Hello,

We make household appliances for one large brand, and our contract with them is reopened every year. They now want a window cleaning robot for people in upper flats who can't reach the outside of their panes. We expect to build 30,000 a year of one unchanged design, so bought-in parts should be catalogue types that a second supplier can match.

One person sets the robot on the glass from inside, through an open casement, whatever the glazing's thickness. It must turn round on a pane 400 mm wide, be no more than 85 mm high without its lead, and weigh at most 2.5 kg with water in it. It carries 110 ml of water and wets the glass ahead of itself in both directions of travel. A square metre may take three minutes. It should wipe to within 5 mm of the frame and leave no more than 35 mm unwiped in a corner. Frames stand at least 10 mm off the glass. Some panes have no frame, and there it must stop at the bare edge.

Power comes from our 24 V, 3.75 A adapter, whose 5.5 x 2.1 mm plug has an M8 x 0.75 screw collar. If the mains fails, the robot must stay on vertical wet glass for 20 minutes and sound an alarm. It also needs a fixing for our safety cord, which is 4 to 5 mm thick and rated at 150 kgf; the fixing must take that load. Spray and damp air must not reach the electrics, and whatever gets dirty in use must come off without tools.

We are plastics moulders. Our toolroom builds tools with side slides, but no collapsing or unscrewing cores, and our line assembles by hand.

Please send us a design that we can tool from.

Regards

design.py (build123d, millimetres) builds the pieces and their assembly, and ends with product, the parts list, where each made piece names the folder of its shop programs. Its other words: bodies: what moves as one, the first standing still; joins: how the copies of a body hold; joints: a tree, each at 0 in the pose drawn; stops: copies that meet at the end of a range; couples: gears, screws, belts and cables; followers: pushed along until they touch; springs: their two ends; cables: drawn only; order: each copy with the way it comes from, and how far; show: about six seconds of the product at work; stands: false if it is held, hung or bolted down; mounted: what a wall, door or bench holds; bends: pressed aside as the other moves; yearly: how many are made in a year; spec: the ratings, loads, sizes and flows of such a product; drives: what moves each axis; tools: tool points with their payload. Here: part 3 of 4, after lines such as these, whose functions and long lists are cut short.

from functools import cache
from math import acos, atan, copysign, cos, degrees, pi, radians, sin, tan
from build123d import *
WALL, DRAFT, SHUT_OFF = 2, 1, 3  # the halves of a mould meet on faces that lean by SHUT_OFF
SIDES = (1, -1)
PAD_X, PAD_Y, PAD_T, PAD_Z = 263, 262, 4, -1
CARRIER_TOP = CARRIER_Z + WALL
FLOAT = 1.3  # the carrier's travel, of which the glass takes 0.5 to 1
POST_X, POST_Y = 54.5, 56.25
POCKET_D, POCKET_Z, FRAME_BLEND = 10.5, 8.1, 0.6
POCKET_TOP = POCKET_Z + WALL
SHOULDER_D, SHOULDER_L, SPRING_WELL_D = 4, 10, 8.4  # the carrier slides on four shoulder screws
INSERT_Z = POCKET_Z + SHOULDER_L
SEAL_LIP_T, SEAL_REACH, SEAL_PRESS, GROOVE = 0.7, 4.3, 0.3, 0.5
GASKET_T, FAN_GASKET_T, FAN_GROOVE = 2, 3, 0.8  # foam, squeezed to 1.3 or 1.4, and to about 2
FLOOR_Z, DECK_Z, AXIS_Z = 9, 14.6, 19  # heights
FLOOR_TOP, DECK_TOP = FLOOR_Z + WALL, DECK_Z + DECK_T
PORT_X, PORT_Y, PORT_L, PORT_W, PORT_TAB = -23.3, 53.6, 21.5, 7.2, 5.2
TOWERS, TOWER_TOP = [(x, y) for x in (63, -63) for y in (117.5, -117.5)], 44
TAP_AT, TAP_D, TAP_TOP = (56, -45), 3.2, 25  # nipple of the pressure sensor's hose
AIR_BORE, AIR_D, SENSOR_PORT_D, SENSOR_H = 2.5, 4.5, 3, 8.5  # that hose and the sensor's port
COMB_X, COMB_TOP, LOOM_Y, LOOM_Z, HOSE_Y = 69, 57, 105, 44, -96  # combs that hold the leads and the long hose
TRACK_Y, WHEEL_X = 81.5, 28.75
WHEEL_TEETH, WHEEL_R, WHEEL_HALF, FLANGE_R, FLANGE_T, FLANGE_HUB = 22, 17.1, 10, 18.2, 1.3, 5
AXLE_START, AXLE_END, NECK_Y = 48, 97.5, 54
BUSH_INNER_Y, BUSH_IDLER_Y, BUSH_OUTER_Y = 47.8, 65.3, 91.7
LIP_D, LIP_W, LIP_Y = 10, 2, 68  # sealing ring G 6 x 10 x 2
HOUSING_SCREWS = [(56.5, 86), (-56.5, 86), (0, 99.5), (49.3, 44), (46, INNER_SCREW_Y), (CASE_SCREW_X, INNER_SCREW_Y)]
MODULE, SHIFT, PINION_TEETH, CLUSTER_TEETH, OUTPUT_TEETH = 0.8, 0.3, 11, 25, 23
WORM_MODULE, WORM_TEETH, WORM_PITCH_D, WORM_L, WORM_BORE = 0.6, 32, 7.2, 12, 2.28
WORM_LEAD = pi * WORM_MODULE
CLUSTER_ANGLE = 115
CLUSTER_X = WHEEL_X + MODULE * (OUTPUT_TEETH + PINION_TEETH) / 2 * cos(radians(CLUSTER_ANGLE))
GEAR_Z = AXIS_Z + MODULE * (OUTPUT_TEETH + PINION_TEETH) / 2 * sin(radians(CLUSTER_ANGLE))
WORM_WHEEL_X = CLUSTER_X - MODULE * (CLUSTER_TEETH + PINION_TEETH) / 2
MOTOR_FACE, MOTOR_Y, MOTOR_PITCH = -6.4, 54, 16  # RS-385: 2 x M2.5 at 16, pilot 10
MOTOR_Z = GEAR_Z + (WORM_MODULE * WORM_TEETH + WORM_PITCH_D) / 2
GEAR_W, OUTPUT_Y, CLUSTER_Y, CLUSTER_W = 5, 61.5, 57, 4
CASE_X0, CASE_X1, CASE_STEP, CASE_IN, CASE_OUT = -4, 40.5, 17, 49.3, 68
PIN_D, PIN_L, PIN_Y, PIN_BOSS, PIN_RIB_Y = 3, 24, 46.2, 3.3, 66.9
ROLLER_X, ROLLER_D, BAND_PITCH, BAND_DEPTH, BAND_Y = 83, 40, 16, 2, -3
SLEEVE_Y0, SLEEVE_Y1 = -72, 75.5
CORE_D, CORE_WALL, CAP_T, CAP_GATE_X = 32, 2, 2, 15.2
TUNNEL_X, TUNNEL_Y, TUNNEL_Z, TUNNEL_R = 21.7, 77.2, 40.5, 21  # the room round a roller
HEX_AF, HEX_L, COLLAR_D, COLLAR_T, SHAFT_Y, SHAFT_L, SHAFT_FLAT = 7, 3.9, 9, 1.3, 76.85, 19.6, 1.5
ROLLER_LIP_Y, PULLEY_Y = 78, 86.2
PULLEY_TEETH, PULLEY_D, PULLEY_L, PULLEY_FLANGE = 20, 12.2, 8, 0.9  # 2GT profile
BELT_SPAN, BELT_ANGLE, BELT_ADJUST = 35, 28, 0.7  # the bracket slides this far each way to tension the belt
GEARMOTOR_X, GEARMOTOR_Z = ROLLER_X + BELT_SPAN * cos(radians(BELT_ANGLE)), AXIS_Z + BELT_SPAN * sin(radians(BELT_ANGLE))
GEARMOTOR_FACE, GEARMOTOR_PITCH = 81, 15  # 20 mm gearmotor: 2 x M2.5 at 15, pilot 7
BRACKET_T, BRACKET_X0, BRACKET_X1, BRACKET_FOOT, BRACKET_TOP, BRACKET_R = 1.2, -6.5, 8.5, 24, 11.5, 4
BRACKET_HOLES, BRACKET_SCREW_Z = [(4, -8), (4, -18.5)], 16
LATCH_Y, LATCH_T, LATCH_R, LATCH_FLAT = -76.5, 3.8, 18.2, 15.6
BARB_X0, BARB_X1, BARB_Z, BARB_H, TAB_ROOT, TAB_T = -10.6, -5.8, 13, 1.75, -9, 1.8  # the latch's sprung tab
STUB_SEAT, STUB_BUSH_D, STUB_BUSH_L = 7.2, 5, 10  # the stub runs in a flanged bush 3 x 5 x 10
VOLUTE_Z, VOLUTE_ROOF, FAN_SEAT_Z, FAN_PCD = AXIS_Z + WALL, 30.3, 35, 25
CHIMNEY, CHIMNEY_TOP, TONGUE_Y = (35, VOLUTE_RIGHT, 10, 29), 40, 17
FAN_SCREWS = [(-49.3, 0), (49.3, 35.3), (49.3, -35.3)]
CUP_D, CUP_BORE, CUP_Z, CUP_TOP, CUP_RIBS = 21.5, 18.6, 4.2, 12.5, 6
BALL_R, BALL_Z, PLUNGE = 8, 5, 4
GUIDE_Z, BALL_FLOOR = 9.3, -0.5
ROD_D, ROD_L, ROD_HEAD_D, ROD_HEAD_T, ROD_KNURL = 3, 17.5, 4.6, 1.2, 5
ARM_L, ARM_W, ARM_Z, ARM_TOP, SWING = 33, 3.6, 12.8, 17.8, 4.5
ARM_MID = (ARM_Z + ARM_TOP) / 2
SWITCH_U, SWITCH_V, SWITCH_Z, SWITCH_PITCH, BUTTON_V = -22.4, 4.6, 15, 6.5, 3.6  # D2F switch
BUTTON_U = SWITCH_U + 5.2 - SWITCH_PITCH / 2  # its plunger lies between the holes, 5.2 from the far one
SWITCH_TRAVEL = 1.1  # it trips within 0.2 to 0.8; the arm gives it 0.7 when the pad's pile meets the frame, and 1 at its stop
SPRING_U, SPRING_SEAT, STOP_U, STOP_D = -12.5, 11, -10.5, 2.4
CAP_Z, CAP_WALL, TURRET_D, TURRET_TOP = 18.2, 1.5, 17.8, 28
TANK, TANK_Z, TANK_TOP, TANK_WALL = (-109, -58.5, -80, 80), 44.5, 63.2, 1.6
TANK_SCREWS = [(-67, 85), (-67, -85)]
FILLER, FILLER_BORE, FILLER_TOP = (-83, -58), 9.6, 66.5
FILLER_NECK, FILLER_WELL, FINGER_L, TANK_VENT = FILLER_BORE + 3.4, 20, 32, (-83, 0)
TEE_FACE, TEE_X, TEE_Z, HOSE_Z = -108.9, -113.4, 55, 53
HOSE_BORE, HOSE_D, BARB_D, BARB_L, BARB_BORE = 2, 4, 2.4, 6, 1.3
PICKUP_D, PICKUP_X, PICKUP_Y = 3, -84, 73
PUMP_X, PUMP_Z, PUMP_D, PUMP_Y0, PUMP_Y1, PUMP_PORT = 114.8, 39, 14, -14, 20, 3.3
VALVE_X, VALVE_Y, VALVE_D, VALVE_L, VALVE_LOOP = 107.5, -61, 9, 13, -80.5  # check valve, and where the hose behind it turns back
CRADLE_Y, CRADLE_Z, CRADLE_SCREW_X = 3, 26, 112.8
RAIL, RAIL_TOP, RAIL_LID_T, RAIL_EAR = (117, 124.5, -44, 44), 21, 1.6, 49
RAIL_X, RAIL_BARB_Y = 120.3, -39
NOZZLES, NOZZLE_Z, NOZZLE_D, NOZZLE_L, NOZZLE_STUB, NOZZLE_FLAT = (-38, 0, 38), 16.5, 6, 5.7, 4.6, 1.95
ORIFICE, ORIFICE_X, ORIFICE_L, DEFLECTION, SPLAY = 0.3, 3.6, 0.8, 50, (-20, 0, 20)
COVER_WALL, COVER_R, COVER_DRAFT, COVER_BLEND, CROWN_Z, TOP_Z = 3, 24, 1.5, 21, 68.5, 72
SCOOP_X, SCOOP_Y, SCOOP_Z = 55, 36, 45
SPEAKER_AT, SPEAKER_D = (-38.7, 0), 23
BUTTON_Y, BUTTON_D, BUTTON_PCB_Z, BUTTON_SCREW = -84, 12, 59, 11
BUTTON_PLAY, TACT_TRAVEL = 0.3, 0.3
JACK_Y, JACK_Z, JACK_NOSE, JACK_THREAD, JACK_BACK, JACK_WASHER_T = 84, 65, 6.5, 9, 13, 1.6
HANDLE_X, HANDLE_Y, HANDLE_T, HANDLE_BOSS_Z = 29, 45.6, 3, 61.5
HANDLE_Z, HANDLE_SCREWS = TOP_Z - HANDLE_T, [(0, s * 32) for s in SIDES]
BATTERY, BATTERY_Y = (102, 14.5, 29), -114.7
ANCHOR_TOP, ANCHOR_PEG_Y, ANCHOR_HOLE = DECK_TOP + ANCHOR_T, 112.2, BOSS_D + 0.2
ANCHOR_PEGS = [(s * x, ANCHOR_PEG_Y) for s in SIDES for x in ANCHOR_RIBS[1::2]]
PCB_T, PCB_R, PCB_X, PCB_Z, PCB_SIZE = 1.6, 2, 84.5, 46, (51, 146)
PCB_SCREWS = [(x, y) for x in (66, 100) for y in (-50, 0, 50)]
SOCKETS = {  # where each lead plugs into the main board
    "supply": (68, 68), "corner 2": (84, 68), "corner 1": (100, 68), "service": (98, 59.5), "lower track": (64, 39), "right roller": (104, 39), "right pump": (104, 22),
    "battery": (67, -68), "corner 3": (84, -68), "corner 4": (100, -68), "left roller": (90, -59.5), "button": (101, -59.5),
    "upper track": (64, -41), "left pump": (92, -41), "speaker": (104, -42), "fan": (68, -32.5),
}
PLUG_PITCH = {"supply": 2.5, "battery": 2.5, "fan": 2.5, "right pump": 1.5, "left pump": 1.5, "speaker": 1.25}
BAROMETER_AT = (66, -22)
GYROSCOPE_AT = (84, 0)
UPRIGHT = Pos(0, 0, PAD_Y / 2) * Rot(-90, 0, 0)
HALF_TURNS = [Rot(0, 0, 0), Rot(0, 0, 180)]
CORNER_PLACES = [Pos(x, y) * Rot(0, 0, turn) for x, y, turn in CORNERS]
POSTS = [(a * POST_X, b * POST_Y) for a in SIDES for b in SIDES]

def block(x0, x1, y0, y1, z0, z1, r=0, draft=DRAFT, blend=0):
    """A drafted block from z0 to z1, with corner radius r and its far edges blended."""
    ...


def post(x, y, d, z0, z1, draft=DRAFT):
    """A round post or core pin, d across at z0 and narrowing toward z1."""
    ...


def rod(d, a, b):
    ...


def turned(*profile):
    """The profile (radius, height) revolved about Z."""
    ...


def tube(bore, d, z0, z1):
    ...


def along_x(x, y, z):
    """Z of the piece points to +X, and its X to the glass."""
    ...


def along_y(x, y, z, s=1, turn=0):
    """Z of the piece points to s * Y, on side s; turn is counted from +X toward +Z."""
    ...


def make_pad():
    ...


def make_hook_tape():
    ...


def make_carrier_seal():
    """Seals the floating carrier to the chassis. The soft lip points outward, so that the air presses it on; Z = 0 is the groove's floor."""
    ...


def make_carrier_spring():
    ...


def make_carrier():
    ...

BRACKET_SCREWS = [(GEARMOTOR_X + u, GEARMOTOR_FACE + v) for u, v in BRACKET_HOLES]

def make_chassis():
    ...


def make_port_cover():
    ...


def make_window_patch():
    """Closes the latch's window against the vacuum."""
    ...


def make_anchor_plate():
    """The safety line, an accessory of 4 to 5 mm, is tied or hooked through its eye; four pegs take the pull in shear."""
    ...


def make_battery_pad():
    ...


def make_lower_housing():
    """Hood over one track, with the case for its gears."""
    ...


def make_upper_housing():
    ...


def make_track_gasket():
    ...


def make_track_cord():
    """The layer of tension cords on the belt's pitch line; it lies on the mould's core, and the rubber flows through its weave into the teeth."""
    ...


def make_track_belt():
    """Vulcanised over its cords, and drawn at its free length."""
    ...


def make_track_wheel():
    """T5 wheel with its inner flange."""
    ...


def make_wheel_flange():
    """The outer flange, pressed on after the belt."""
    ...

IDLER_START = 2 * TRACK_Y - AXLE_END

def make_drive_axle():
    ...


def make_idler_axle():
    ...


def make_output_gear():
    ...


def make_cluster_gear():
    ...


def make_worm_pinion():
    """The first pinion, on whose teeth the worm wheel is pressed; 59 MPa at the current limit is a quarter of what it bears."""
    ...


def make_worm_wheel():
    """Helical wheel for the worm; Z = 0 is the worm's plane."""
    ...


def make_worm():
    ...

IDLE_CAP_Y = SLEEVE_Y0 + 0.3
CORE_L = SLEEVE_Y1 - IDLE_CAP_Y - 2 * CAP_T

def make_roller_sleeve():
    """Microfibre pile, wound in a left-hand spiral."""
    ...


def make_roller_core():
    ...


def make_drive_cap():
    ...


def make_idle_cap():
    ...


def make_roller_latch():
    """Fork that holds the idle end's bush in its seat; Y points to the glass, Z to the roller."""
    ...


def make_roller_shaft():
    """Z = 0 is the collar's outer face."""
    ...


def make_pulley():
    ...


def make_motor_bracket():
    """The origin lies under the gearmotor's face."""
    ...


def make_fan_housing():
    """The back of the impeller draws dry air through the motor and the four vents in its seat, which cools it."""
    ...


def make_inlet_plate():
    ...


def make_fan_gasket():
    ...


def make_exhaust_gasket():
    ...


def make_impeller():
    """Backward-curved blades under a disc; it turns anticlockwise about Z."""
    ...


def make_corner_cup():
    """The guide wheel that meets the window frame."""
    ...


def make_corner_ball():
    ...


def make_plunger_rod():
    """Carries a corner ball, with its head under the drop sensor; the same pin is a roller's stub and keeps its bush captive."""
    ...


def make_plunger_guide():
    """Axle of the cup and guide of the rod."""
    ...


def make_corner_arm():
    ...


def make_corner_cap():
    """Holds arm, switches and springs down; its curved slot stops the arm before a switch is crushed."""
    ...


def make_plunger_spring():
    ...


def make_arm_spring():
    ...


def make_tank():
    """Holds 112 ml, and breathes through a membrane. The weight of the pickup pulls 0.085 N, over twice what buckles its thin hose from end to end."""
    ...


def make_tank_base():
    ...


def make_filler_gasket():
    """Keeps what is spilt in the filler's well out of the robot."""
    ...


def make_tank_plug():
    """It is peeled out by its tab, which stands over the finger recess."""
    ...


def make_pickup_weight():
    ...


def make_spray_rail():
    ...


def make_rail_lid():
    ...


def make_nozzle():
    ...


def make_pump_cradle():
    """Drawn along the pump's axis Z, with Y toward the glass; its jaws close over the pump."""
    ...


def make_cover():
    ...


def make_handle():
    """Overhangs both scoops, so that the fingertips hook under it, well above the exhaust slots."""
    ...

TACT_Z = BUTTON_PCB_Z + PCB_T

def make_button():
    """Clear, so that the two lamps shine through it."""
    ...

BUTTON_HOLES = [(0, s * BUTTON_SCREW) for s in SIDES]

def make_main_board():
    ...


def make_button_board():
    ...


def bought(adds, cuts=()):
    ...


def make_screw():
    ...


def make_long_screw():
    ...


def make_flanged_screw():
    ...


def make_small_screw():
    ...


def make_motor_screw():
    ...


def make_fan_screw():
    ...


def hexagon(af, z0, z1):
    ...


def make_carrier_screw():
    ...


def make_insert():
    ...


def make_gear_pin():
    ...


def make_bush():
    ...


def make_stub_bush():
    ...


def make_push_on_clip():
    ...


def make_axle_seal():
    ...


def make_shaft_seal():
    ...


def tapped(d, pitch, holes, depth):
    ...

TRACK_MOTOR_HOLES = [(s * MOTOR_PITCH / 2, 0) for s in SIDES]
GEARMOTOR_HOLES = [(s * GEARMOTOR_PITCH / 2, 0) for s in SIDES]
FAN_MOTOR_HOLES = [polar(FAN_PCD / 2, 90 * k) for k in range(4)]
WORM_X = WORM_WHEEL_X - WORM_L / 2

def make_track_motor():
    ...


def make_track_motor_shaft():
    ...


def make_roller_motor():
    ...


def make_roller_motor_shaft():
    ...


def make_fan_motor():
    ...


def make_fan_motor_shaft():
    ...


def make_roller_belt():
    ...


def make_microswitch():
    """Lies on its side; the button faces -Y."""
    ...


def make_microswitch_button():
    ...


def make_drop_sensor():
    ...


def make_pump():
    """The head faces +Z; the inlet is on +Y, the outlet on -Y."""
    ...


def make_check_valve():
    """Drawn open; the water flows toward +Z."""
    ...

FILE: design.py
@cache
def make_tank_tee():
    """The branch goes through the tank's wall at Z = 0; the run lies along Y."""
    z = TEE_X - TEE_FACE
    run = lambda d, half: rod(d, (0, -half, z), (0, half, z))
    return bought([post(0, 0, HOSE_D, z, 2.5, 0), post(0, 0, 6, -1.2, 0, 0), post(0, 0, BARB_D, 0, 2.5 + BARB_L, 0), run(4.4, 3), run(BARB_D, 3 + BARB_L)],
                  [post(0, 0, BARB_BORE - 0.1, z, 10, 0), run(BARB_BORE, 10)])


def hose(bend, *points, d=HOSE_D, bore=HOSE_BORE):
    with BuildPart() as p:
        with BuildLine() as line:
            FilletPolyline(*points, radius=bend)
        with BuildSketch(Plane(points[0], z_dir=Vector(points[1]) - Vector(points[0]))):
            Circle(d / 2)
            Circle(bore / 2, mode=Mode.SUBTRACT)
        sweep(path=line.line)
    return p.part

@cache
def make_right_hose():
    """From the right pump's inlet round the robot to the tee."""
    z = PUMP_Z + PUMP_PORT
    return hose(8, (PUMP_X, PUMP_Y0 - 0.3, z), (PUMP_X, -27, z), (-TEE_X, -46, HOSE_Z), (-TEE_X, HOSE_Y, HOSE_Z), (TEE_X, HOSE_Y, HOSE_Z), (TEE_X, -50, TEE_Z), (TEE_X, -3.3, TEE_Z))


@cache
def make_left_hose():
    z = PUMP_Z + PUMP_PORT
    return hose(6.2, (-PUMP_X, 0.3 - PUMP_Y0, z), (-PUMP_X, 28, z), (TEE_X, 28, TEE_Z), (TEE_X, 3.3, TEE_Z))


@cache
def make_spray_hose():
    """From a pump to its check valve."""
    z = PUMP_Z - PUMP_PORT
    return hose(6, (PUMP_X, PUMP_Y0 - 0.3, z), (PUMP_X, -23, z), (VALVE_X, -42, z), (VALVE_X, VALVE_Y + VALVE_L / 2 + 0.3, z))


@cache
def make_rail_hose():
    """From the check valve back to the spray rail."""
    z = PUMP_Z - PUMP_PORT
    return hose(6, (VALVE_X, VALVE_Y - VALVE_L / 2 - 0.3, z), (VALVE_X, VALVE_LOOP, z), (RAIL_X, VALVE_LOOP, z), (RAIL_X, RAIL_BARB_Y, z), (RAIL_X, RAIL_BARB_Y, RAIL_TOP + RAIL_LID_T + 0.3))


@cache
def make_pickup_hose():
    """As it hangs when the robot stands upright."""
    return hose(14, (TEE_FACE + 2.8, 0, TEE_Z), (PICKUP_X, 0, TEE_Z), (PICKUP_X, PICKUP_Y, TEE_Z), d=PICKUP_D)


@cache
def make_sensor_hose():
    """From the nipple on the deck to the pressure sensor's port."""
    board, bend = PCB_Z + PCB_T, 7
    top = board + SENSOR_H + bend - 0.5
    return hose(bend, (*TAP_AT, AXIS_Z), (*TAP_AT, top), (*BAROMETER_AT, top), (*BAROMETER_AT, board + 4), d=AIR_D, bore=AIR_BORE)


@cache
def make_pressure_sensor():
    return bought([block(-3.5, 3.5, -3.5, 3.5, 0, 3.5, draft=0), post(0, 0, SENSOR_PORT_D, 3.5, SENSOR_H, 0)], [post(0, 0, 1, 2, SENSOR_H, 0)])


@cache
def make_gyroscope():
    return block(-1.25, 1.25, -1.5, 1.5, 0, 0.85, draft=0)


@cache
def make_tank_vent():
    return post(0, 0, 8, 0, 0.3, 0)


@cache
def make_battery():
    l, w, h = BATTERY
    with BuildPart() as p:
        Box(l, w, h)
        fillet(p.edges().filter_by(Axis.X), 5)
    return p.part


@cache
def make_jack():
    """The collar of the lead's plug screws onto its M8 x 0.75 nose."""
    return bought([post(0, 0, 11, 0, 1.5, 0), post(0, 0, 8, -JACK_THREAD, JACK_NOSE, 0), post(0, 0, 6.5, -JACK_BACK, -JACK_THREAD, 0)], [tube(2, 5.7, JACK_NOSE - 10, JACK_NOSE)])


@cache
def make_jack_washer():
    return tube(8.4, 16, 0, JACK_WASHER_T)


@cache
def make_jack_nut():
    return bought(hexagon(13, 0, 4), [post(0, 0, 8, 0, 4, 0)])


@cache
def make_speaker():
    r = SPEAKER_D / 2
    return turned((0, -4.5), (6, -4.5), (6, -3), (r, -2), (r, 0), (r - 1.5, 0), (4, -1), (0, -0.6))


@cache
def make_service_socket():
    return bought(block(-4.5, 4.5, -1.7, 1.7, 0, 5, 1.2, 0), [block(-4.15, 4.15, -1.3, 1.3, 0, 3.8, 1, 0)])


@cache
def make_tact_switch():
    return bought(block(-3, 3, -3, 3, 0, 3.5, draft=0), [post(0, 0, 3.6, 1.5, 3.5, 0)])


@cache
def make_tact_stem():
    return post(0, 0, 3.5, 1.5 + TACT_TRAVEL, 5, 0)


# ---------------------------------------------------------------- where the copies stand


def meshed(phase, toward, teeth, other):
    """The turn at which a gear, lying toward that angle from one turned by phase, meshes with it."""
    return toward + 180 + 180 / other + (toward - phase) * teeth / other


def both(*places):
    return [turn * place for turn in HALF_TURNS for place in places]


def corners(*places):
    return [corner * place for corner in CORNER_PLACES for place in places]


def copies(make, places):
    return [UPRIGHT * place * make() for place in places]


FLIP, HOME = Rot(180, 0, 0), Location()
CLUSTER_TURN = meshed(0, CLUSTER_ANGLE, OUTPUT_TEETH, PINION_TEETH)
WORM_WHEEL_TURN = meshed(CLUSTER_TURN, 180, CLUSTER_TEETH, PINION_TEETH)
TOP_TOOTH_X = WORM_WHEEL_X - WORM_MODULE * WORM_TEETH / 2 * radians((WORM_WHEEL_TURN - 90) % (360 / WORM_TEETH))
WORM_TURN = -360 * (TOP_TOOTH_X - WORM_X) / WORM_LEAD
IDLER_TURN = 180 / WHEEL_TEETH
WHEELS = [along_y(x, TRACK_Y, AXIS_Z, s, turn) for s in SIDES for x, turn in ((WHEEL_X, 0), (-WHEEL_X, IDLER_TURN))]
NOZZLE_PLACES = [Pos(RAIL[1] - 0.03, y, NOZZLE_Z) * Rot(turn, 0, 0) for y, turn in zip(NOZZLES, SPLAY)]
TRACK_MOTORS = [along_x(MOTOR_FACE, s * MOTOR_Y, MOTOR_Z) for s in SIDES]
GEARMOTOR = along_y(GEARMOTOR_X, GEARMOTOR_FACE, GEARMOTOR_Z)
FAN_MOTOR = Pos(0, 0, FAN_SEAT_Z) * FLIP
SWITCH_PLACES = [Pos(SWITCH_U, SWITCH_V, SWITCH_Z), Pos(SWITCH_U, -SWITCH_V, SWITCH_Z) * FLIP]
on_roller = lambda y: along_y(ROLLER_X, y, AXIS_Z)
SCREWS = {
    "lower": [Pos(x, y, AXIS_Z + WALL) for x, y in HOUSING_SCREWS],
    "upper": [Pos(x, -y, AXIS_Z + WALL) for x, y in HOUSING_SCREWS],
    "brackets": both(*[Pos(*at, BRACKET_SCREW_Z) * FLIP for at in BRACKET_SCREWS]),
    "rails": both(*[Pos(RAIL_X, s * RAIL_EAR, RAIL_TOP + RAIL_LID_T) for s in SIDES]),
    "cradles": both(Pos(CRADLE_SCREW_X, CRADLE_Y, CRADLE_Z + 2.5)),
    "tank": [Pos(*at, TANK_Z + TANK_WALL) for at in TANK_SCREWS],
    "board": [Pos(*at, PCB_Z + PCB_T) for at in PCB_SCREWS],
    "cover": [Pos(*at, TOWER_TOP - WALL) * FLIP for at in TOWERS],
}

# Foam gaskets and the lip seal are drawn at their free size, reaching into the faces that squeeze them.
if __name__ == "__main__":
    assembly = Compound(children=[
        UPRIGHT * make_chassis(),  # Chassis-1
        UPRIGHT * make_cover(),  # Cover-1
        UPRIGHT * make_carrier(),  # Pad carrier-1
        UPRIGHT * Pos(0, 0, PAD_Z) * make_pad(),  # Pad-1
        UPRIGHT * Pos(0, 0, PAD_Z + PAD_T) * make_hook_tape(),  # Hook tape-1
        UPRIGHT * Pos(0, 0, CARRIER_TOP - GROOVE) * make_carrier_seal(),  # Carrier seal-1
        *copies(make_carrier_spring, [Pos(*at, POCKET_TOP) for at in POSTS]),  # Carrier spring
        *copies(make_insert, [Pos(*at, INSERT_Z) * FLIP for at in POSTS]),  # Insert
        *copies(make_carrier_screw, [Pos(*at, POCKET_Z) * FLIP for at in POSTS]),  # Carrier screw
        UPRIGHT * Pos(PORT_X, PORT_Y, DECK_Z) * make_port_cover(),  # Port cover-1
        UPRIGHT * Pos(PORT_X, PORT_Y, DECK_Z + 1) * make_service_socket(),  # Service socket-1
        UPRIGHT * Pos(0, 0, DECK_TOP) * make_anchor_plate(),  # Anchor plate-1
        UPRIGHT * make_handle(),  # Handle-1
        *copies(make_flanged_screw, [Pos(*at, ANCHOR_TOP) for at in ANCHOR_PEGS] + [Pos(*at, HANDLE_BOSS_Z) * FLIP for at in HANDLE_SCREWS]),  # Flanged screw
        UPRIGHT * make_lower_housing(),  # Lower drive housing-1
        UPRIGHT * make_upper_housing(),  # Upper drive housing-1
        *copies(make_track_gasket, [Pos(0, 0, (DECK_TOP + AXIS_Z) / 2) * side * Pos(0, 0, -GASKET_T / 2) for side in (HOME, FLIP)]),  # Track gasket
        *copies(make_track_belt, [along_y(0, TRACK_Y, AXIS_Z, s) for s in SIDES]),  # Track belt
        *copies(make_track_cord, [along_y(0, TRACK_Y, AXIS_Z, s) for s in SIDES]),  # Track cord
        *copies(make_track_wheel, [wheel * Pos(0, 0, -WHEEL_HALF) for wheel in WHEELS]),  # Track wheel
        *copies(make_wheel_flange, [wheel * FLIP * Pos(0, 0, -WHEEL_HALF) for wheel in WHEELS]),  # Wheel flange
        *copies(make_drive_axle, [along_y(WHEEL_X, AXLE_START, AXIS_Z, s) for s in SIDES]),  # Drive axle
        *copies(make_idler_axle, [along_y(-WHEEL_X, IDLER_START, AXIS_Z, s, IDLER_TURN) for s in SIDES]),  # Idler axle
        *copies(make_bush, [along_y(k * WHEEL_X, y, AXIS_Z, s) for s in SIDES for k, y in ((1, BUSH_INNER_Y), (1, BUSH_OUTER_Y), (-1, BUSH_IDLER_Y), (-1, BUSH_OUTER_Y))] + both(on_roller(ROLLER_LIP_Y + LIP_W))),  # Bush
        *copies(make_axle_seal, [along_y(WHEEL_X, LIP_Y, AXIS_Z, s) for s in SIDES]),  # Axle seal
        *copies(make_output_gear, [along_y(WHEEL_X, OUTPUT_Y + GEAR_W, AXIS_Z, s) * FLIP for s in SIDES]),  # Output gear
        *copies(make_cluster_gear, [along_y(CLUSTER_X, CLUSTER_Y, GEAR_Z, s, CLUSTER_TURN) for s in SIDES]),  # Cluster gear
        *copies(make_worm_pinion, [along_y(WORM_WHEEL_X, MOTOR_Y - GEAR_W / 2, GEAR_Z, s, WORM_WHEEL_TURN) for s in SIDES]),  # Worm pinion
        *copies(make_worm_wheel, [along_y(WORM_WHEEL_X, MOTOR_Y, GEAR_Z, s, WORM_WHEEL_TURN) for s in SIDES]),  # Worm wheel
        *copies(make_gear_pin, [along_y(x, PIN_Y, GEAR_Z, s) for s in SIDES for x in (CLUSTER_X, WORM_WHEEL_X)]),  # Gear pin
        *copies(make_worm, [along_x(WORM_X, s * MOTOR_Y, MOTOR_Z) * Rot(0, 0, WORM_TURN) for s in SIDES]),  # Worm
        *copies(make_track_motor, TRACK_MOTORS),  # Track motor
        *copies(make_track_motor_shaft, TRACK_MOTORS),  # Track motor shaft
        *copies(make_motor_screw, [m * Pos(*at, CASE_X0 - MOTOR_FACE) for m in TRACK_MOTORS for at in TRACK_MOTOR_HOLES] + both(*[GEARMOTOR * Rot(0, 0, 90) * Pos(*at, BRACKET_T) for at in GEARMOTOR_HOLES])),  # Motor screw
        *copies(make_roller_sleeve, both(on_roller(SLEEVE_Y0))),  # Roller sleeve
        *copies(make_roller_core, both(on_roller(SLEEVE_Y1 - CAP_T - CORE_L))),  # Roller core
        *copies(make_drive_cap, both(on_roller(SLEEVE_Y1) * FLIP)),  # Drive cap
        *copies(make_idle_cap, both(on_roller(IDLE_CAP_Y))),  # Idle cap
        *copies(make_plunger_rod, both(on_roller(IDLE_CAP_Y + STUB_SEAT - ROD_L) * FLIP)),  # Roller stub
        *copies(make_stub_bush, both(on_roller(IDLE_CAP_Y - 0.05 - STUB_BUSH_L))),  # Stub bush
        *copies(make_roller_latch, both(on_roller(LATCH_Y))),  # Roller latch
        *copies(make_window_patch, both(along_y(ROLLER_X + (BARB_X0 + BARB_X1) / 2, TUNNEL_Y + WALL - 0.05, BARB_Z + 1.4, -1))),  # Window patch
        *copies(make_roller_shaft, both(on_roller(SHAFT_Y))),  # Roller shaft
        *copies(make_shaft_seal, both(on_roller(ROLLER_LIP_Y))),  # Shaft seal
        *copies(make_pulley, both(on_roller(PULLEY_Y), along_y(GEARMOTOR_X, PULLEY_Y + PULLEY_L, GEARMOTOR_Z) * FLIP)),  # Pulley
        *copies(make_push_on_clip, both(on_roller(PULLEY_Y + PULLEY_L), along_y(GEARMOTOR_X, PULLEY_Y + PULLEY_L, GEARMOTOR_Z))),  # Push-on clip
        *copies(make_roller_belt, both(along_y((ROLLER_X + GEARMOTOR_X) / 2, PULLEY_Y + PULLEY_L / 2, (AXIS_Z + GEARMOTOR_Z) / 2, 1, BELT_ANGLE))),  # Roller belt
        *copies(make_motor_bracket, both(Pos(GEARMOTOR_X, GEARMOTOR_FACE, AXIS_Z))),  # Motor bracket
        *copies(make_roller_motor, both(GEARMOTOR * Rot(0, 0, 90))),  # Roller motor
        *copies(make_roller_motor_shaft, both(GEARMOTOR)),  # Roller motor shaft
        UPRIGHT * make_fan_housing(),  # Fan housing-1
        UPRIGHT * make_inlet_plate(),  # Inlet plate-1
        UPRIGHT * make_impeller(),  # Impeller-1
        UPRIGHT * FAN_MOTOR * make_fan_motor(),  # Fan motor-1
        UPRIGHT * FAN_MOTOR * make_fan_motor_shaft(),  # Fan motor shaft-1
        *copies(make_fan_screw, [FAN_MOTOR * Pos(*at, WALL) for at in FAN_MOTOR_HOLES]),  # Fan motor screw
        UPRIGHT * Pos(0, 0, DECK_TOP - FAN_GROOVE) * make_fan_gasket(),  # Fan gasket-1
        UPRIGHT * Pos(0, 0, CHIMNEY_TOP) * make_exhaust_gasket(),  # Exhaust gasket-1
        *copies(make_long_screw, [Pos(*at, VOLUTE_Z + WALL) for at in FAN_SCREWS]),  # Long screw
        *copies(make_corner_cup, CORNER_PLACES),  # Corner cup
        *copies(make_corner_ball, CORNER_PLACES),  # Corner ball
        *copies(make_plunger_rod, corners(Pos(0, 0, ARM_TOP))),  # Plunger rod
        *copies(make_plunger_guide, CORNER_PLACES),  # Plunger guide
        *copies(make_plunger_spring, corners(Pos(0, 0, BALL_FLOOR))),  # Plunger spring
        *copies(make_corner_arm, CORNER_PLACES),  # Corner arm
        *copies(make_arm_spring, corners(*[along_y(SPRING_U, ARM_W / 2, ARM_MID, s) for s in SIDES])),  # Arm spring
        *copies(make_microswitch, corners(*SWITCH_PLACES)),  # Microswitch
        *copies(make_microswitch_button, corners(*SWITCH_PLACES)),  # Microswitch button
        *copies(make_corner_cap, CORNER_PLACES),  # Corner cap
        *copies(make_drop_sensor, corners(Pos(0, 0, TURRET_TOP - CAP_WALL))),  # Drop sensor
        *copies(make_small_screw, corners(Pos(-ARM_L, 0, CAP_Z + CAP_WALL)) + [Pos(x, BUTTON_Y + y, BUTTON_PCB_Z) * FLIP for x, y in BUTTON_HOLES]),  # Small screw
        UPRIGHT * make_tank(),  # Tank-1
        UPRIGHT * make_tank_base(),  # Tank base-1
        UPRIGHT * Pos(*FILLER, FILLER_TOP) * make_tank_plug(),  # Tank plug-1
        UPRIGHT * Pos(*FILLER, TANK_TOP) * make_filler_gasket(),  # Filler gasket-1
        UPRIGHT * Pos(*TANK_VENT, TANK_TOP) * make_tank_vent(),  # Tank vent-1
        UPRIGHT * along_x(TEE_FACE, 0, TEE_Z) * make_tank_tee(),  # Tank tee-1
        UPRIGHT * make_pickup_hose(),  # Pickup hose-1
        UPRIGHT * along_y(PICKUP_X, PICKUP_Y + 1, TEE_Z) * FLIP * make_pickup_weight(),  # Pickup weight-1
        UPRIGHT * make_right_hose(),  # Right hose-1
        UPRIGHT * make_left_hose(),  # Left hose-1
        *copies(make_spray_hose, HALF_TURNS),  # Spray hose
        *copies(make_check_valve, both(along_y(VALVE_X, -VALVE_Y, PUMP_Z - PUMP_PORT, -1))),  # Check valve
        *copies(make_rail_hose, HALF_TURNS),  # Rail hose
        *copies(make_pump, both(along_y(PUMP_X, PUMP_Y0, PUMP_Z) * FLIP)),  # Pump
        *copies(make_pump_cradle, both(along_y(PUMP_X, CRADLE_Y, PUMP_Z))),  # Pump cradle
        *copies(make_spray_rail, HALF_TURNS),  # Spray rail
        *copies(make_rail_lid, HALF_TURNS),  # Rail lid
        *copies(make_nozzle, both(*NOZZLE_PLACES)),  # Nozzle
        UPRIGHT * Pos(0, BATTERY_Y, FLOOR_TOP) * make_battery_pad(),  # Battery pad-1
        UPRIGHT * Pos(0, BATTERY_Y, FLOOR_TOP + 1 + BATTERY[2] / 2) * make_battery(),  # Battery-1
        UPRIGHT * Pos(PCB_X, 0, PCB_Z) * make_main_board(),  # Main board-1
        UPRIGHT * Pos(*BAROMETER_AT, PCB_Z + PCB_T) * make_pressure_sensor(),  # Pressure sensor-1
        UPRIGHT * Pos(*GYROSCOPE_AT, PCB_Z + PCB_T) * make_gyroscope(),  # Gyroscope-1
        UPRIGHT * make_sensor_hose(),  # Sensor hose-1
        UPRIGHT * Pos(0, BUTTON_Y, BUTTON_PCB_Z) * make_button_board(),  # Button board-1
        UPRIGHT * Pos(0, BUTTON_Y, TACT_Z) * make_tact_switch(),  # Tact switch-1
        UPRIGHT * Pos(0, BUTTON_Y, TACT_Z) * make_tact_stem(),  # Tact stem-1
        UPRIGHT * Pos(0, BUTTON_Y) * make_button(),  # Button-1
        UPRIGHT * Pos(0, JACK_Y, JACK_Z) * make_jack(),  # Jack-1
        UPRIGHT * Pos(0, JACK_Y, JACK_Z - WALL - JACK_WASHER_T) * make_jack_washer(),  # Jack washer-1
        UPRIGHT * Pos(0, JACK_Y, JACK_Z - WALL - JACK_WASHER_T - 4) * make_jack_nut(),  # Jack nut-1
        UPRIGHT * Pos(*SPEAKER_AT, SCOOP_Z - COVER_WALL) * make_speaker(),  # Speaker-1
        *copies(make_screw, [place for places in SCREWS.values() for place in places]),  # Screw
    ])


# ---------------------------------------------------------------- the product


def at(x, y, z, place=HOME):
    return [round(v, 3) for v in (UPRIGHT * place * Pos(x, y, z)).position]


def way(x, y, z, place=HOME):
    return [round(v, 5) for v in (UPRIGHT * place * Pos(x, y, z)).position - (UPRIGHT * place).position]


def named(piece, *numbers):
    return [f"{piece}-{n}" for n in numbers]


def screws(use):
    uses = list(SCREWS)
    first = 1 + sum(len(SCREWS[u]) for u in uses[:uses.index(use)])
    return named("Screw", *range(first, first + len(SCREWS[use])))


def put(what, come=(0, 0, 1), travel=60, place=HOME):
    return {"put": [what] if isinstance(what, str) else what, "from": way(*come, place), "travel": travel}


def led_in(what, *moves, place=HOME):
    return {"put": [what], "path": [way(*move, place) for move in moves]}


def group(name, first, *steps):
    return {"group": name, "steps": [{"put": [first] if isinstance(first, str) else first}, *steps]}


def hinge(name, point, axis, on="frame", **more):
    return {"name": name, "type": "hinge", "on": on, "moves": name, "at": point, "axis": axis, **more}


def slide(name, point, axis, travel, on="frame"):
    return {"name": name, "type": "slide", "on": on, "moves": name, "at": point, "axis": axis, "range": [0, travel]}


def made(folder, material, finish, **more):
    return {"folder": folder, "material": material, "finish": finish, **more}


def unit(name, material, finish, grams, **more):
    return {"bought": name, "material": material, "finish": finish, "grams": grams, **more}


def lead(d, finish, *points):
    """A cable through the points, with a bend of a good three diameters at each corner."""
    points, r = [Vector(p) for p in points], 3.3 * d
    runs = [(b - a).normalized() for a, b in zip(points, points[1:])]
    through = [(points[0], runs[0])]
    for corner, before, after in zip(points[1:], runs, runs[1:]):
        back = r * tan(radians(before.get_angle(after)) / 2)
        through += [(corner - before * back, before), (corner + after * back, after)]
    through.append((points[-1], runs[-1]))
    return {"d": d, "finish": finish, "through": [["frame", at(*p), way(*run)] for p, run in through]}


def loom(d, socket, height, starts, *run, colours=None):
    """A core from each terminal; they follow the run side by side, and drop from that height into their pins of the socket."""
    (x, y), pitch, cores = SOCKETS[socket], PLUG_PITCH.get(socket, 2), []
    for k, start in enumerate(starts):
        side = k - (len(starts) - 1) / 2
        beside = Vector(1, 1, 1) * (0.8 * d * side)
        cores.append(lead(d, (colours or CORES)[k], *start, *[Vector(p) + beside for p in run], (x + pitch * side, y, height + beside.Z), (x + pitch * side, y, PCB_Z + PCB_T + 0.5)))
    return cores


UP, DOWN, ACROSS = (0, 0, 1), (0, 0, -1), way(0, 1, 0)
WHITE, GREY, DARK, BLACK = "#eeeeee plastic", "#9c9c9c plastic", "#4a4a4a plastic", "#161616 plastic"
TRACK_MOTOR, FAN, GEARMOTOR_NAME = "brushed DC motor RS-385 24 V 8 W, 6500 rpm", "brushless motor 3626 24 V 60 W, 2000 rpm/V, with speed-regulating driver and two ball bearings", "geared DC motor 20GA-180 24 V 4 W, 200 rpm"
MICROSWITCH, TACT = "microswitch D2F-01 30 V 0.1 A", "tactile switch 6 x 6 x 5, 12 V 50 mA"
hose_piece = lambda length, grams, d=HOSE_D, bore=HOSE_BORE: unit(f"silicone hose {bore} x {d}, {length} long", "silicone", "clear", grams, tube=d)
thread = lambda d, pitch, z0, z1: {"male": True, "d": d, "pitch": pitch, "from": [0, 0, z0], "to": [0, 0, z1]}

PIECES = {
    "Chassis": made("chassis", "PC-ABS", "#dedede plastic"),
    "Cover": made("cover", "ABS", WHITE),
    "Pad carrier": made("pad_carrier", "ABS", WHITE),
    "Pad": made("pad", "fabric", "#8c8c8c fabric"),
    "Hook tape": made("hook_tape", "fabric", "#8c8c8c fabric"),
    "Carrier seal": made("carrier_seal", "rubber EPDM", "black rubber"),
    "Carrier spring": made("carrier_spring", "stainless steel 304", "stainless steel"),
    "Handle": made("handle", "ABS", WHITE),
    "Port cover": made("port_cover", "silicone", "#d2d2d2 rubber"),
    "Anchor plate": made("anchor_plate", "structural steel S355", "zinc steel"),
    "Lower drive housing": made("lower_drive_housing", "PC-ABS", BLACK),
    "Upper drive housing": made("upper_drive_housing", "PC-ABS", BLACK),
    "Track gasket": made("track_gasket", "foam", "black foam"),
    "Track belt": made("track_belt", "silicone", "#0e0e10 rubber"),
    "Track wheel": made("track_wheel", "acetal (POM)", BLACK),
    "Wheel flange": made("wheel_flange", "acetal (POM)", BLACK),
    "Drive axle": made("drive_axle", "stainless steel 304", "stainless steel"),
    "Idler axle": made("idler_axle", "stainless steel 304", "stainless steel"),
    "Output gear": made("output_gear", "sintered steel", "steel"),
    "Cluster gear": made("cluster_gear", "sintered steel", "steel"),
    "Worm pinion": made("worm_pinion", "sintered steel", "steel"),
    "Worm wheel": made("worm_wheel", "acetal (POM)", WHITE),
    "Worm": made("worm", "brass C360", "brass"),
    "Roller core": made("roller_core", "ABS", DARK),
    "Drive cap": made("drive_cap", "ABS", DARK),
    "Idle cap": made("idle_cap", "ABS", DARK),
    "Roller stub": made("plunger_rod", "stainless steel 304", "stainless steel"),
    "Roller latch": made("roller_latch", "acetal (POM)", "#383838 plastic"),
    "Window patch": made("window_patch", "rubber EPDM", "black rubber"),
    "Roller shaft": made("roller_shaft", "stainless steel 304", "stainless steel"),
    "Pulley": made("pulley", "acetal (POM)", WHITE),
    "Motor bracket": made("motor_bracket", "galvanised steel DX51D", "zinc steel"),
    "Fan housing": made("fan_housing", "PC-ABS", BLACK),
    "Inlet plate": made("inlet_plate", "PC-ABS", BLACK),
    "Impeller": made("impeller", "aluminium A380", "aluminium"),
    "Fan gasket": made("fan_gasket", "foam", "black foam"),
    "Exhaust gasket": made("exhaust_gasket", "foam", "black foam"),
    "Corner cup": made("corner_cup", "PA6", "#b4b4b4 plastic"),
    "Corner ball": made("corner_ball", "acetal (POM)", GREY),
    "Plunger rod": made("plunger_rod", "stainless steel 304", "stainless steel"),
    "Plunger guide": made("plunger_guide", "acetal (POM)", DARK),
    "Plunger spring": made("plunger_spring", "stainless steel 304", "stainless steel"),
    "Corner arm": made("corner_arm", "acetal (POM)", GREY),
    "Arm spring": made("arm_spring", "stainless steel 304", "stainless steel"),
    "Corner cap": made("corner_cap", "ABS", "#b4b4b4 plastic"),
    "Tank": made("tank", "ABS", "#9fc4dd plastic"),
    "Tank base": made("tank_base", "ABS", "#9fc4dd plastic"),
    "Tank plug": made("tank_plug", "silicone", "#9c9c9c rubber"),
    "Filler gasket": made("filler_gasket", "foam", "black foam"),
    "Pickup weight": made("pickup_weight", "stainless steel 303", "stainless steel"),
    "Pump cradle": made("pump_cradle", "rubber EPDM", "black rubber"),
    "Spray rail": made("spray_rail", "ABS", WHITE),
    "Rail lid": made("rail_lid", "ABS", WHITE),
    "Nozzle": made("nozzle", "ABS", GREY),
    "Battery pad": made("battery_pad", "foam", "black foam"),
    "Main board": made("main_board", "FR4", "green"),
    "Button board": made("button_board", "FR4", "green"),
    "Button": made("button", "PC", "clear"),
    "Screw": {"bought": "TAPPING 2.9x9.5"},
    "Long screw": {"bought": "TAPPING 2.9x13"},
    "Small screw": {"bought": "TAPPING 2.2x6.5"},
    "Flanged screw": unit("thread-forming screw for plastics 3 x 8, pan head with 8 mm flange", "steel", "zinc steel", 0.9, threads=[thread(3, -1.1, 0, -8)]),
    # the three kinds of machine screw come with a thread-locking patch
    "Motor screw": {"bought": "ISO7045 M2.5x5"},
    "Fan motor screw": {"bought": "ISO7045 M3x6"},
    "Carrier screw": unit("socket shoulder screw 4 x 10, M3 x 4, head 6", "stainless steel 304", "stainless steel", 1.8, threads=[thread(3, 0.5, -SHOULDER_L, -SHOULDER_L - 4)]),
    "Insert": {"bought": "INSERT M3x4"},
    "Gear pin": unit("knurled pin 3 x 24, hardened and ground, with 3 of straight knurl at one end", "steel", "steel", 1.3),
    "Jack": unit("screw-locking DC panel jack 5.5 x 2.1, M8 x 0.75, 24 V 5 A", "brass", "nickel", 4, threads=[thread(8, 0.75, 0, -JACK_THREAD)]),
    "Jack washer": {"bought": "ISO7089 M8"},
    "Jack nut": {"bought": "ISO4035 M8x0.75"},
    "Push-on clip": unit("push-on retaining clip for a 4 mm shaft", "stainless spring steel 301", "stainless steel", 0.2),
    "Bush": unit("sintered bronze bush 4 x 8 x 6", "sintered bronze", "bronze", 1.5),
    "Stub bush": unit("flanged polymer bush 3 x 5 x 10", "acetal (POM)", DARK, 0.3),
    "Track cord": unit("endless polyester tension-cord sleeve, 225 x 15, dipped for silicone", "fabric", "#161616 fabric", 2),
    "Axle seal": unit("shaft lip seal G 6 x 10 x 2, NBR", "rubber NBR", "black rubber", 0.2),
    "Shaft seal": unit("shaft lip seal G 4 x 8 x 2, NBR", "rubber NBR", "black rubber", 0.2),
    "Track motor": unit(TRACK_MOTOR, "steel", "zinc steel", 72, threads=tapped(2.5, 0.45, TRACK_MOTOR_HOLES, 5)),
    "Track motor shaft": unit(TRACK_MOTOR, "steel", "steel", 1.2),
    "Roller motor": unit(GEARMOTOR_NAME, "steel", "zinc steel", 58, threads=tapped(2.5, 0.45, GEARMOTOR_HOLES, 5)),
    "Roller motor shaft": unit(GEARMOTOR_NAME, "steel", "steel", 2.7),
    "Fan motor": unit(FAN, "steel", "zinc steel", 108, threads=tapped(3, 0.5, FAN_MOTOR_HOLES, 5)),
    "Fan motor shaft": unit(FAN, "stainless steel", "stainless steel", 2.9),
    "Roller belt": unit("timing belt 110-2GT-6", "rubber CR", "black rubber", 1),
    "Roller sleeve": unit("microfibre pile roller sleeve 32 x 40 x 148", "fabric", "#505050 fabric", 14),
    "Microswitch": unit(MICROSWITCH, "PBT-GF30", BLACK, 0.5),
    "Microswitch button": unit(MICROSWITCH, "PBT-GF30", "red plastic", 0.05),
    "Drop sensor": unit("reflective optical sensor ITR8307 on a wired carrier, 3.3 V", "FR4", BLACK, 0.3),
    "Pump": unit("micro diaphragm water pump 5 V 1 W, 90 ml/min at 0.6 bar", "PP", WHITE, 16),
    "Check valve": unit("barbed in-line check valve for 2 mm hose, opens at 0.1 bar", "PP", WHITE, 0.7),
    "Tank tee": unit("barbed bulkhead tee for 2 mm hose, for solvent bonding", "ABS", WHITE, 0.3),
    "Tank vent": unit("self-adhesive vent 8 mm, oleophobic membrane on a polyester backing", "PET", WHITE, 0.02),
    "Pressure sensor": unit("pressure sensor XGZP6859D, 0 to -10 kPa, 3.3 V", "PPS-GF40", BLACK, 0.4),
    "Gyroscope": unit("gyroscope and accelerometer LSM6DSO, 3.3 V", "FR4", BLACK, 0.02),
    "Sensor hose": hose_piece(74, 0.9, AIR_D, AIR_BORE),
    "Pickup hose": hose_piece(90, 0.4, PICKUP_D),
    "Right hose": hose_piece(400, 4.3),
    "Left hose": hose_piece(46, 0.5),
    "Spray hose": hose_piece(41, 0.4),
    "Rail hose": hose_piece(72, 0.8),
    "Battery": unit("lithium-ion pack 4S 14500, 14.8 V 600 mAh, with protection and thermistor", "PVC", "#1457c8 plastic", 88),
    "Speaker": unit("speaker 23 mm, 8 ohm 1 W", "steel", BLACK, 4),
    "Service socket": unit("sealed USB-C socket with lead", "steel", "stainless steel", 0.5),
    "Tact switch": unit(TACT, "PA6", BLACK, 0.2),
    "Tact stem": unit(TACT, "PA6", BLACK, 0.05),
}

FOUR = (1, 2, 3, 4)
BODIES = {
    "frame": ["Chassis-1"],
    "carrier": ["Pad carrier-1", "Pad-1", "Hook tape-1", "Carrier seal-1"],
    "fan": ["Impeller-1", "Fan motor shaft-1"],
    "button": ["Button-1"],
    "tact": ["Tact stem-1"],
    "port cover": ["Port cover-1"],
    "tank plug": ["Tank plug-1"],
}

JOINS = [
    ["Pad-1", "Hook tape-1", "linked"],  # hook and loop, which peels off for washing
    *[[f"Insert-{n}", "Chassis-1", "press"] for n in FOUR],  # knurled and pressed in hot
    ["Hook tape-1", "Pad carrier-1", "glue"], ["Carrier seal-1", "Pad carrier-1", "glue"],
    ["Tank tee-1", "Tank-1", "glue"], ["Pickup hose-1", "Tank tee-1", "press"], ["Pickup weight-1", "Pickup hose-1", "press"],
    ["Service socket-1", "Chassis-1", "glue"], ["Impeller-1", "Fan motor shaft-1", "press"],
    ["Exhaust gasket-1", "Fan housing-1", "glue"], ["Fan gasket-1", "Chassis-1", "glue"], ["Tank-1", "Tank base-1", "weld"],
    ["Battery pad-1", "Chassis-1", "glue"], ["Battery-1", "Battery pad-1", "glue"],  # double-sided foam tape
    ["Speaker-1", "Cover-1", "glue"], ["Tact switch-1", "Button board-1", "solder"], ["Filler gasket-1", "Tank-1", "glue"], ["Tank vent-1", "Tank-1", "glue"],
    ["Pressure sensor-1", "Main board-1", "solder"], ["Gyroscope-1", "Main board-1", "solder"], ["Sensor hose-1", "Pressure sensor-1", "press"], ["Sensor hose-1", "Chassis-1", "press"],
]
JOINTS = [slide("carrier", at(POST_X, POST_Y, POCKET_Z + 1), way(*UP), FLOAT), hinge("fan", at(0, 0, FAN_SEAT_Z), way(*UP)),
          slide("button", at(0, BUTTON_Y, TOP_Z - 1), way(*DOWN), BUTTON_PLAY + TACT_TRAVEL) | {"holds_by": "hand"}, slide("tact", at(0, BUTTON_Y, TACT_Z + 3), way(*DOWN), TACT_TRAVEL),
          # both are silicone plugs that grip by their own squeeze
          slide("port cover", at(PORT_X, PORT_Y, DECK_Z + 2), way(*DOWN), 20) | {"loose": True}, slide("tank plug", at(*FILLER, FILLER_TOP - 2), way(*UP), 15) | {"loose": True}]
STOPS = [
    {"joint": "carrier", "at": 0, "between": ["Pad carrier-1", "Carrier screw-1"]}, {"joint": "carrier", "at": FLOAT, "between": ["Pad carrier-1", "Chassis-1"]},
    {"joint": "button", "at": 0, "between": ["Button-1", "Cover-1"]}, {"joint": "button", "at": BUTTON_PLAY + TACT_TRAVEL, "between": ["Button-1", "Tact stem-1"]},
]
# 50 W at 25000 rpm hold 3800 Pa against the pad's leak; blocked, the driver lets the fan run up to 32000 rpm and 9000 Pa. Its peak torque is for starting.
# The motor is wound for the battery, and the driver chops the 24 V: it can still turn 19000 rpm at the 11.6 V of an empty pack.
# On the battery it is held at 16400 rpm, 17 W and 1640 Pa for 30 minutes: 79 N, of which 43 are on the tracks; at a friction of 0.5 they and the pad hold 32 N against 22.
DRIVES = [{"joint": "fan", "by": ["Fan motor-1", "Fan motor shaft-1"], "rated": 0.019, "peak": 0.05, "speed": 150000}]
COUPLES, SPRINGS, FOLLOWERS = [], [], [{"joint": "tact", "between": ["Tact stem-1", "Button-1"], "toward": -1}]
SPRINGS += [{"copy": f"Carrier spring-{n}", "from": ["carrier", at(*place, POCKET_TOP)], "to": ["frame", at(*place, INSERT_Z)]} for n, place in enumerate(POSTS, 1)]
TRACK_STEPS, CORNER_STEPS, ROLLER_DRIVE_STEPS, SPRAY_STEPS, ROLLER_STEPS = [], [], [], [], []

for n, (side, s) in enumerate((("lower", 1), ("upper", -1)), 1):
    housing, out, inward = f"{side.capitalize()} drive housing-1", (0, s, 0), (0, -s, 0)
    wheels, flanges, pins = (named(piece, 2 * n - 1, 2 * n) for piece in ("Track wheel", "Wheel flange", "Gear pin"))
    axles, bushes = [f"Drive axle-{n}", f"Idler axle-{n}"], named("Bush", *range(4 * n - 3, 4 * n + 1))
    track, idler, cluster, wheel, rotor = (f"{side} {name}" for name in ("track", "idler", "cluster", "worm wheel", "rotor"))
    BODIES |= {track: [axles[0], f"Output gear-{n}", wheels[0], flanges[0]], idler: [axles[1], wheels[1], flanges[1]], cluster: [f"Cluster gear-{n}"],
               wheel: [f"Worm pinion-{n}", f"Worm wheel-{n}"], rotor: [f"Track motor shaft-{n}", f"Worm-{n}"]}
    JOINS += [[*pair, "press"] for pair in zip(wheels + flanges, 2 * axles)] + [[pin, housing, "press"] for pin in pins]
    JOINS += [[f"Output gear-{n}", f"Drive axle-{n}", "press"], [f"Worm-{n}", f"Track motor shaft-{n}", "press"],
              [f"Worm wheel-{n}", f"Worm pinion-{n}", "press"], [f"Track belt-{n}", f"Track cord-{n}", "overmould"]]
    JOINTS += [hinge(track, at(WHEEL_X, s * TRACK_Y, AXIS_Z), ACROSS), hinge(idler, at(-WHEEL_X, s * TRACK_Y, AXIS_Z), ACROSS), hinge(cluster, at(CLUSTER_X, s * OUTPUT_Y, GEAR_Z), ACROSS),
               hinge(wheel, at(WORM_WHEEL_X, s * CLUSTER_Y, GEAR_Z), ACROSS), hinge(rotor, at(MOTOR_FACE, s * MOTOR_Y, MOTOR_Z), way(1, 0, 0))]
    COUPLES += [{"follows": idler, "drive": track, "between": wheels[::-1], "belt": f"Track belt-{n}"},
                {"follows": cluster, "drive": track, "ratio": -OUTPUT_TEETH / PINION_TEETH, "between": [f"Cluster gear-{n}", f"Output gear-{n}"]},
                {"follows": wheel, "drive": cluster, "ratio": -CLUSTER_TEETH / PINION_TEETH, "between": [f"Worm pinion-{n}", f"Cluster gear-{n}"]},
                {"follows": rotor, "drive": wheel, "ratio": -WORM_TEETH, "between": [f"Worm-{n}", f"Worm wheel-{n}"]}]
    # 11 mN m at 6000 rpm and 17 mN m at the current limit, through 152 : 1 at 42 %, which is the greased worm at a friction of 0.09; climbing takes 0.33 N m
    DRIVES += [{"joint": track, "by": [f"Track motor-{n}", f"Track motor shaft-{n}"], "rated": 0.7, "peak": 1.1, "speed": 237}]
    TRACK_STEPS += [
        group(f"{side} belt", f"Track cord-{n}", {"put": [f"Track belt-{n}"], "in_place": "poured"}),  # the rubber is moulded over the cords
        group(f"{side} wheels", axles, put(f"Axle seal-{n}", inward, 25), put(f"Output gear-{n}", inward, 22), put(wheels, out, 30),
              put(f"@{side} belt", out, 30), put(flanges, out, 20), put([bushes[0], bushes[2]], inward, 10), put([bushes[1], bushes[3]], out, 10)),
        put(f"Track gasket-{n}"), put(f"@{side} wheels"),
        group(f"{side} motor", [f"Track motor-{n}", f"Track motor shaft-{n}"], put(f"Worm-{n}", (1, 0, 0), 15)),
        group(wheel, f"Worm wheel-{n}", put(f"Worm pinion-{n}", out, 8)),
        group(f"{side} gear case", housing, put(f"@{side} motor", (-1, 0, 0), 25), put(named("Motor screw", 2 * n - 1, 2 * n), (1, 0, 0), 60), put(f"@{wheel}", DOWN, 25), put(pins[1], inward, 25),
              led_in(f"Cluster gear-{n}", (3, 0, 0), (0, 0, -25)), put(pins[0], inward, 25)),
        put(f"@{side} gear case"), put(screws(side))]

for n, (side, turn) in enumerate(zip(("right", "left"), HALF_TURNS), 1):
    roller, pinion, pulleys, nozzles = f"{side} roller", f"{side} roller motor", named("Pulley", 2 * n - 1, 2 * n), named("Nozzle", 3 * n - 2, 3 * n - 1, 3 * n)
    suction, clips = f"{side.capitalize()} hose-1", named("Push-on clip", 2 * n - 1, 2 * n)
    out, inward = dict(come=(0, 1, 0), place=turn), dict(come=(0, -1, 0), place=turn)
    # the roller only plugs onto its shaft's hexagon, and comes out when its latch is drawn; one body
    BODIES |= {roller: [f"{piece}-{n}" for piece in ("Roller core", "Roller sleeve", "Drive cap", "Idle cap", "Roller stub", "Roller shaft")] + [pulleys[0], clips[0]],
               pinion: [f"Roller motor shaft-{n}", pulleys[1], clips[1]]}
    JOINS += [[f"{piece}-{n}", f"Roller core-{n}", "glue"] for piece in ("Roller sleeve", "Drive cap", "Idle cap")] + [[nozzle, f"Spray rail-{n}", "glue"] for nozzle in nozzles]
    JOINS += [[f"Roller stub-{n}", f"Idle cap-{n}", "press"], [pulleys[0], f"Roller shaft-{n}", "press"], [pulleys[1], f"Roller motor shaft-{n}", "press"],
              [f"Bush-{8 + n}", "Chassis-1", "press"], [f"Shaft seal-{n}", "Chassis-1", "press"], [f"Roller latch-{n}", "Chassis-1", "snap"], [f"Window patch-{n}", "Chassis-1", "glue"],
              [f"Rail lid-{n}", f"Spray rail-{n}", "weld"], [f"Pump-{n}", f"Pump cradle-{n}", "clamp"], [f"Spray hose-{n}", f"Pump-{n}", "press"], [f"Rail hose-{n}", f"Rail lid-{n}", "press"],
              [f"Check valve-{n}", f"Spray hose-{n}", "press"], [f"Rail hose-{n}", f"Check valve-{n}", "press"],
              [suction, f"Pump-{n}", "press"], [suction, "Tank tee-1", "press"], [clips[0], f"Roller shaft-{n}", "clamp"], [clips[1], f"Roller motor shaft-{n}", "clamp"]]
    JOINTS += [hinge(roller, at(ROLLER_X, 0, AXIS_Z, turn), ACROSS), hinge(pinion, at(GEARMOTOR_X, GEARMOTOR_FACE, GEARMOTOR_Z, turn), ACROSS)]
    COUPLES += [{"follows": pinion, "drive": roller, "between": pulleys[::-1], "belt": f"Roller belt-{n}"}]
    DRIVES += [{"joint": roller, "by": [f"Roller motor-{n}", f"Roller motor shaft-{n}"], "rated": 0.1, "peak": 0.35, "speed": 1200}]
    ROLLER_DRIVE_STEPS += [
        led_in(f"Roller shaft-{n}", (0, -20, 0), (0, 0, -40), place=turn), put(pulleys[0], travel=12, **out), put(clips[0], travel=5, **out),
        group(pinion, f"Motor bracket-{n}", put([f"Roller motor-{n}", f"Roller motor shaft-{n}"], travel=20, **inward), put(named("Motor screw", 2 * n + 3, 2 * n + 4), travel=8, **out),
              put(pulleys[1], travel=12, **out), put(clips[1], travel=5, **out)),
        put(f"@{pinion}"), {"put": [f"Roller belt-{n}"], "in_place": "wound"}]  # an endless belt, slipped over the pulleys while the bracket is loose
    SPRAY_STEPS += [group(f"{side} rail", f"Spray rail-{n}", put(f"Rail lid-{n}"), put(nozzles, (1, 0, 0), 8, turn)), put(f"@{side} rail")]
    ROLLER_STEPS += [
        group(f"{side} stub", f"Roller stub-{n}", put(f"Stub bush-{n}", travel=20, **out)),
        group(roller, f"Roller core-{n}", put(f"Drive cap-{n}", travel=12, **out), put(f"Idle cap-{n}", travel=15, **inward),
              put(f"Roller sleeve-{n}", travel=150, **out), put(f"@{side} stub", travel=15, **inward)),
        led_in(f"@{roller}", (0, -HEX_L, 0), (0, 0, -50), place=turn), put(f"Roller latch-{n}", DOWN, 45)]

for n, place in enumerate(CORNER_PLACES, 1):
    arm, cup, plunger, pair = f"arm {n}", f"cup {n}", f"plunger {n}", (2 * n - 1, 2 * n)
    BODIES |= {arm: [f"Corner arm-{n}", f"Plunger guide-{n}"], cup: [f"Corner cup-{n}"], plunger: [f"Corner ball-{n}", f"Plunger rod-{n}"]}
    JOINS += [[f"Plunger guide-{n}", f"Corner arm-{n}", "weld"], [f"Plunger rod-{n}", f"Corner ball-{n}", "press"], [f"Drop sensor-{n}", f"Corner cap-{n}", "glue"]]
    JOINTS += [hinge(arm, at(-ARM_L, 0, ARM_MID, place), way(*UP), range=[-SWING, SWING]), hinge(cup, at(0, 0, CUP_TOP - 1, place), way(*UP), arm), slide(plunger, at(0, 0, ARM_Z, place), way(*UP), PLUNGE, arm)]
    STOPS += [{"joint": arm, "at": s * SWING, "between": [f"Corner arm-{n}", f"Corner cap-{n}"]} for s in SIDES]
    STOPS += [{"joint": plunger, "at": end, "between": [f"{piece}-{n}", f"Plunger guide-{n}"]} for end, piece in ((0, "Plunger rod"), (PLUNGE, "Corner ball"))]
    SPRINGS += [{"copy": f"Plunger spring-{n}", "from": [plunger, at(0, 0, BALL_FLOOR, place)], "to": [arm, at(0, 0, GUIDE_Z, place)]}]
    for k, s in zip(pair, SIDES):
        BODIES[f"switch {k}"] = [f"Microswitch button-{k}"]
        JOINTS += [slide(f"switch {k}", at(BUTTON_U, s * SWITCH_V, SWITCH_Z, place), way(0, s, 0, place), SWITCH_TRAVEL)]
        FOLLOWERS += [{"joint": f"switch {k}", "between": [f"Microswitch button-{k}", f"Corner arm-{n}"], "toward": -1}]
        SPRINGS += [{"copy": f"Arm spring-{k}", "from": [arm, at(SPRING_U, s * ARM_W / 2, ARM_MID, place)], "to": ["frame", at(SPRING_U, s * SPRING_SEAT, ARM_MID, place)]}]
    CORNER_STEPS += [
        group(f"corner {n}", f"Plunger guide-{n}", put(f"Corner cup-{n}", travel=16), put(f"Corner arm-{n}", travel=8), put(f"Plunger rod-{n}", travel=20), put(f"Plunger spring-{n}", DOWN, 12),
              put(f"Corner ball-{n}", DOWN, 14), *[put(f"Arm spring-{k}", (0, s, 0), 6, place) for k, s in zip(pair, SIDES)]),
        put(f"@corner {n}"), *[put([f"Microswitch-{k}", f"Microswitch button-{k}"]) for k in pair],
        group(f"cap {n}", f"Corner cap-{n}", put(f"Drop sensor-{n}", DOWN, 16)), put(f"@cap {n}"), put(f"Small screw-{n}")]

ORDER = [
    {"put": ["Chassis-1"]}, put(named("Insert", *FOUR), DOWN, 20), put("Anchor plate-1"), put(named("Flanged screw", *FOUR)), put("Service socket-1"),
    *[step for n, turn in enumerate(HALF_TURNS, 1) for step in (put(f"Shaft seal-{n}", (0, 1, 0), 12, turn), put(f"Bush-{8 + n}", (0, 1, 0), 10, turn), put(f"Window patch-{n}", (0, -1, 0), 12, turn))],
    put("Fan gasket-1"),
    group("fan", "Fan housing-1", put(["Fan motor-1", "Fan motor shaft-1"]), put(named("Fan motor screw", *FOUR), DOWN, 20), put("Impeller-1", DOWN, 15), put("Inlet plate-1", DOWN, 10), put("Exhaust gasket-1")),
    put("@fan"), put(named("Long screw", 1, 2, 3)),
    *TRACK_STEPS, *CORNER_STEPS,
    *SPRAY_STEPS, put(screws("rails")), *ROLLER_DRIVE_STEPS, put(screws("brackets"), DOWN, 20),
    put(named("Pump cradle", 1, 2)), put(screws("cradles")), put(named("Pump", 1, 2)),
    {"put": named("Spray hose", 1, 2), "in_place": "threaded"}, *[put(f"Check valve-{n}", (0, -1, 0), 8, turn) for n, turn in enumerate(HALF_TURNS, 1)],
    {"put": named("Rail hose", 1, 2), "in_place": "threaded"},
    group("pickup", "Pickup hose-1", put("Pickup weight-1", (0, 1, 0), 16)),
    group("tank", "Tank-1", put("Tank tee-1", (-1, 0, 0), 12), led_in("@pickup", (7, 0, 0), (0, 0, -15)), put("Tank base-1", DOWN, 10), put(["Filler gasket-1", "Tank vent-1"], travel=10)),
    put("@tank"), put(screws("tank")),
    {"put": ["Right hose-1", "Left hose-1"], "in_place": "threaded"},  # bent by hand and pushed onto their barbs
    put("Battery pad-1"), put("Battery-1"), group("main board", "Main board-1", put(["Pressure sensor-1", "Gyroscope-1"], travel=10)), put("@main board"), put(screws("board")),
    {"put": ["Sensor hose-1"], "in_place": "threaded"},
    group("button board", "Button board-1", put(["Tact switch-1", "Tact stem-1"], travel=10)),
    group("cover", "Cover-1", put("Jack-1", travel=20), put("Jack washer-1", DOWN), put("Jack nut-1", DOWN), put("Speaker-1", DOWN), put("Button-1", DOWN), put("@button board", DOWN), put(named("Small screw", 5, 6), DOWN),
          put("Handle-1", travel=15), put(named("Flanged screw", 5, 6), DOWN)),
    put("@cover", travel=70), put(screws("cover"), DOWN), put("Tank plug-1", travel=10), put("Port cover-1", DOWN, 20), put(named("Carrier spring", *FOUR), DOWN, 20),
    group("carrier", "Pad carrier-1", put("Carrier seal-1", travel=10), put("Hook tape-1", DOWN, 10)),
    put("@carrier", DOWN, 20), put(named("Carrier screw", *FOUR), DOWN, 20), *ROLLER_STEPS, put("Pad-1", DOWN, 10),
]
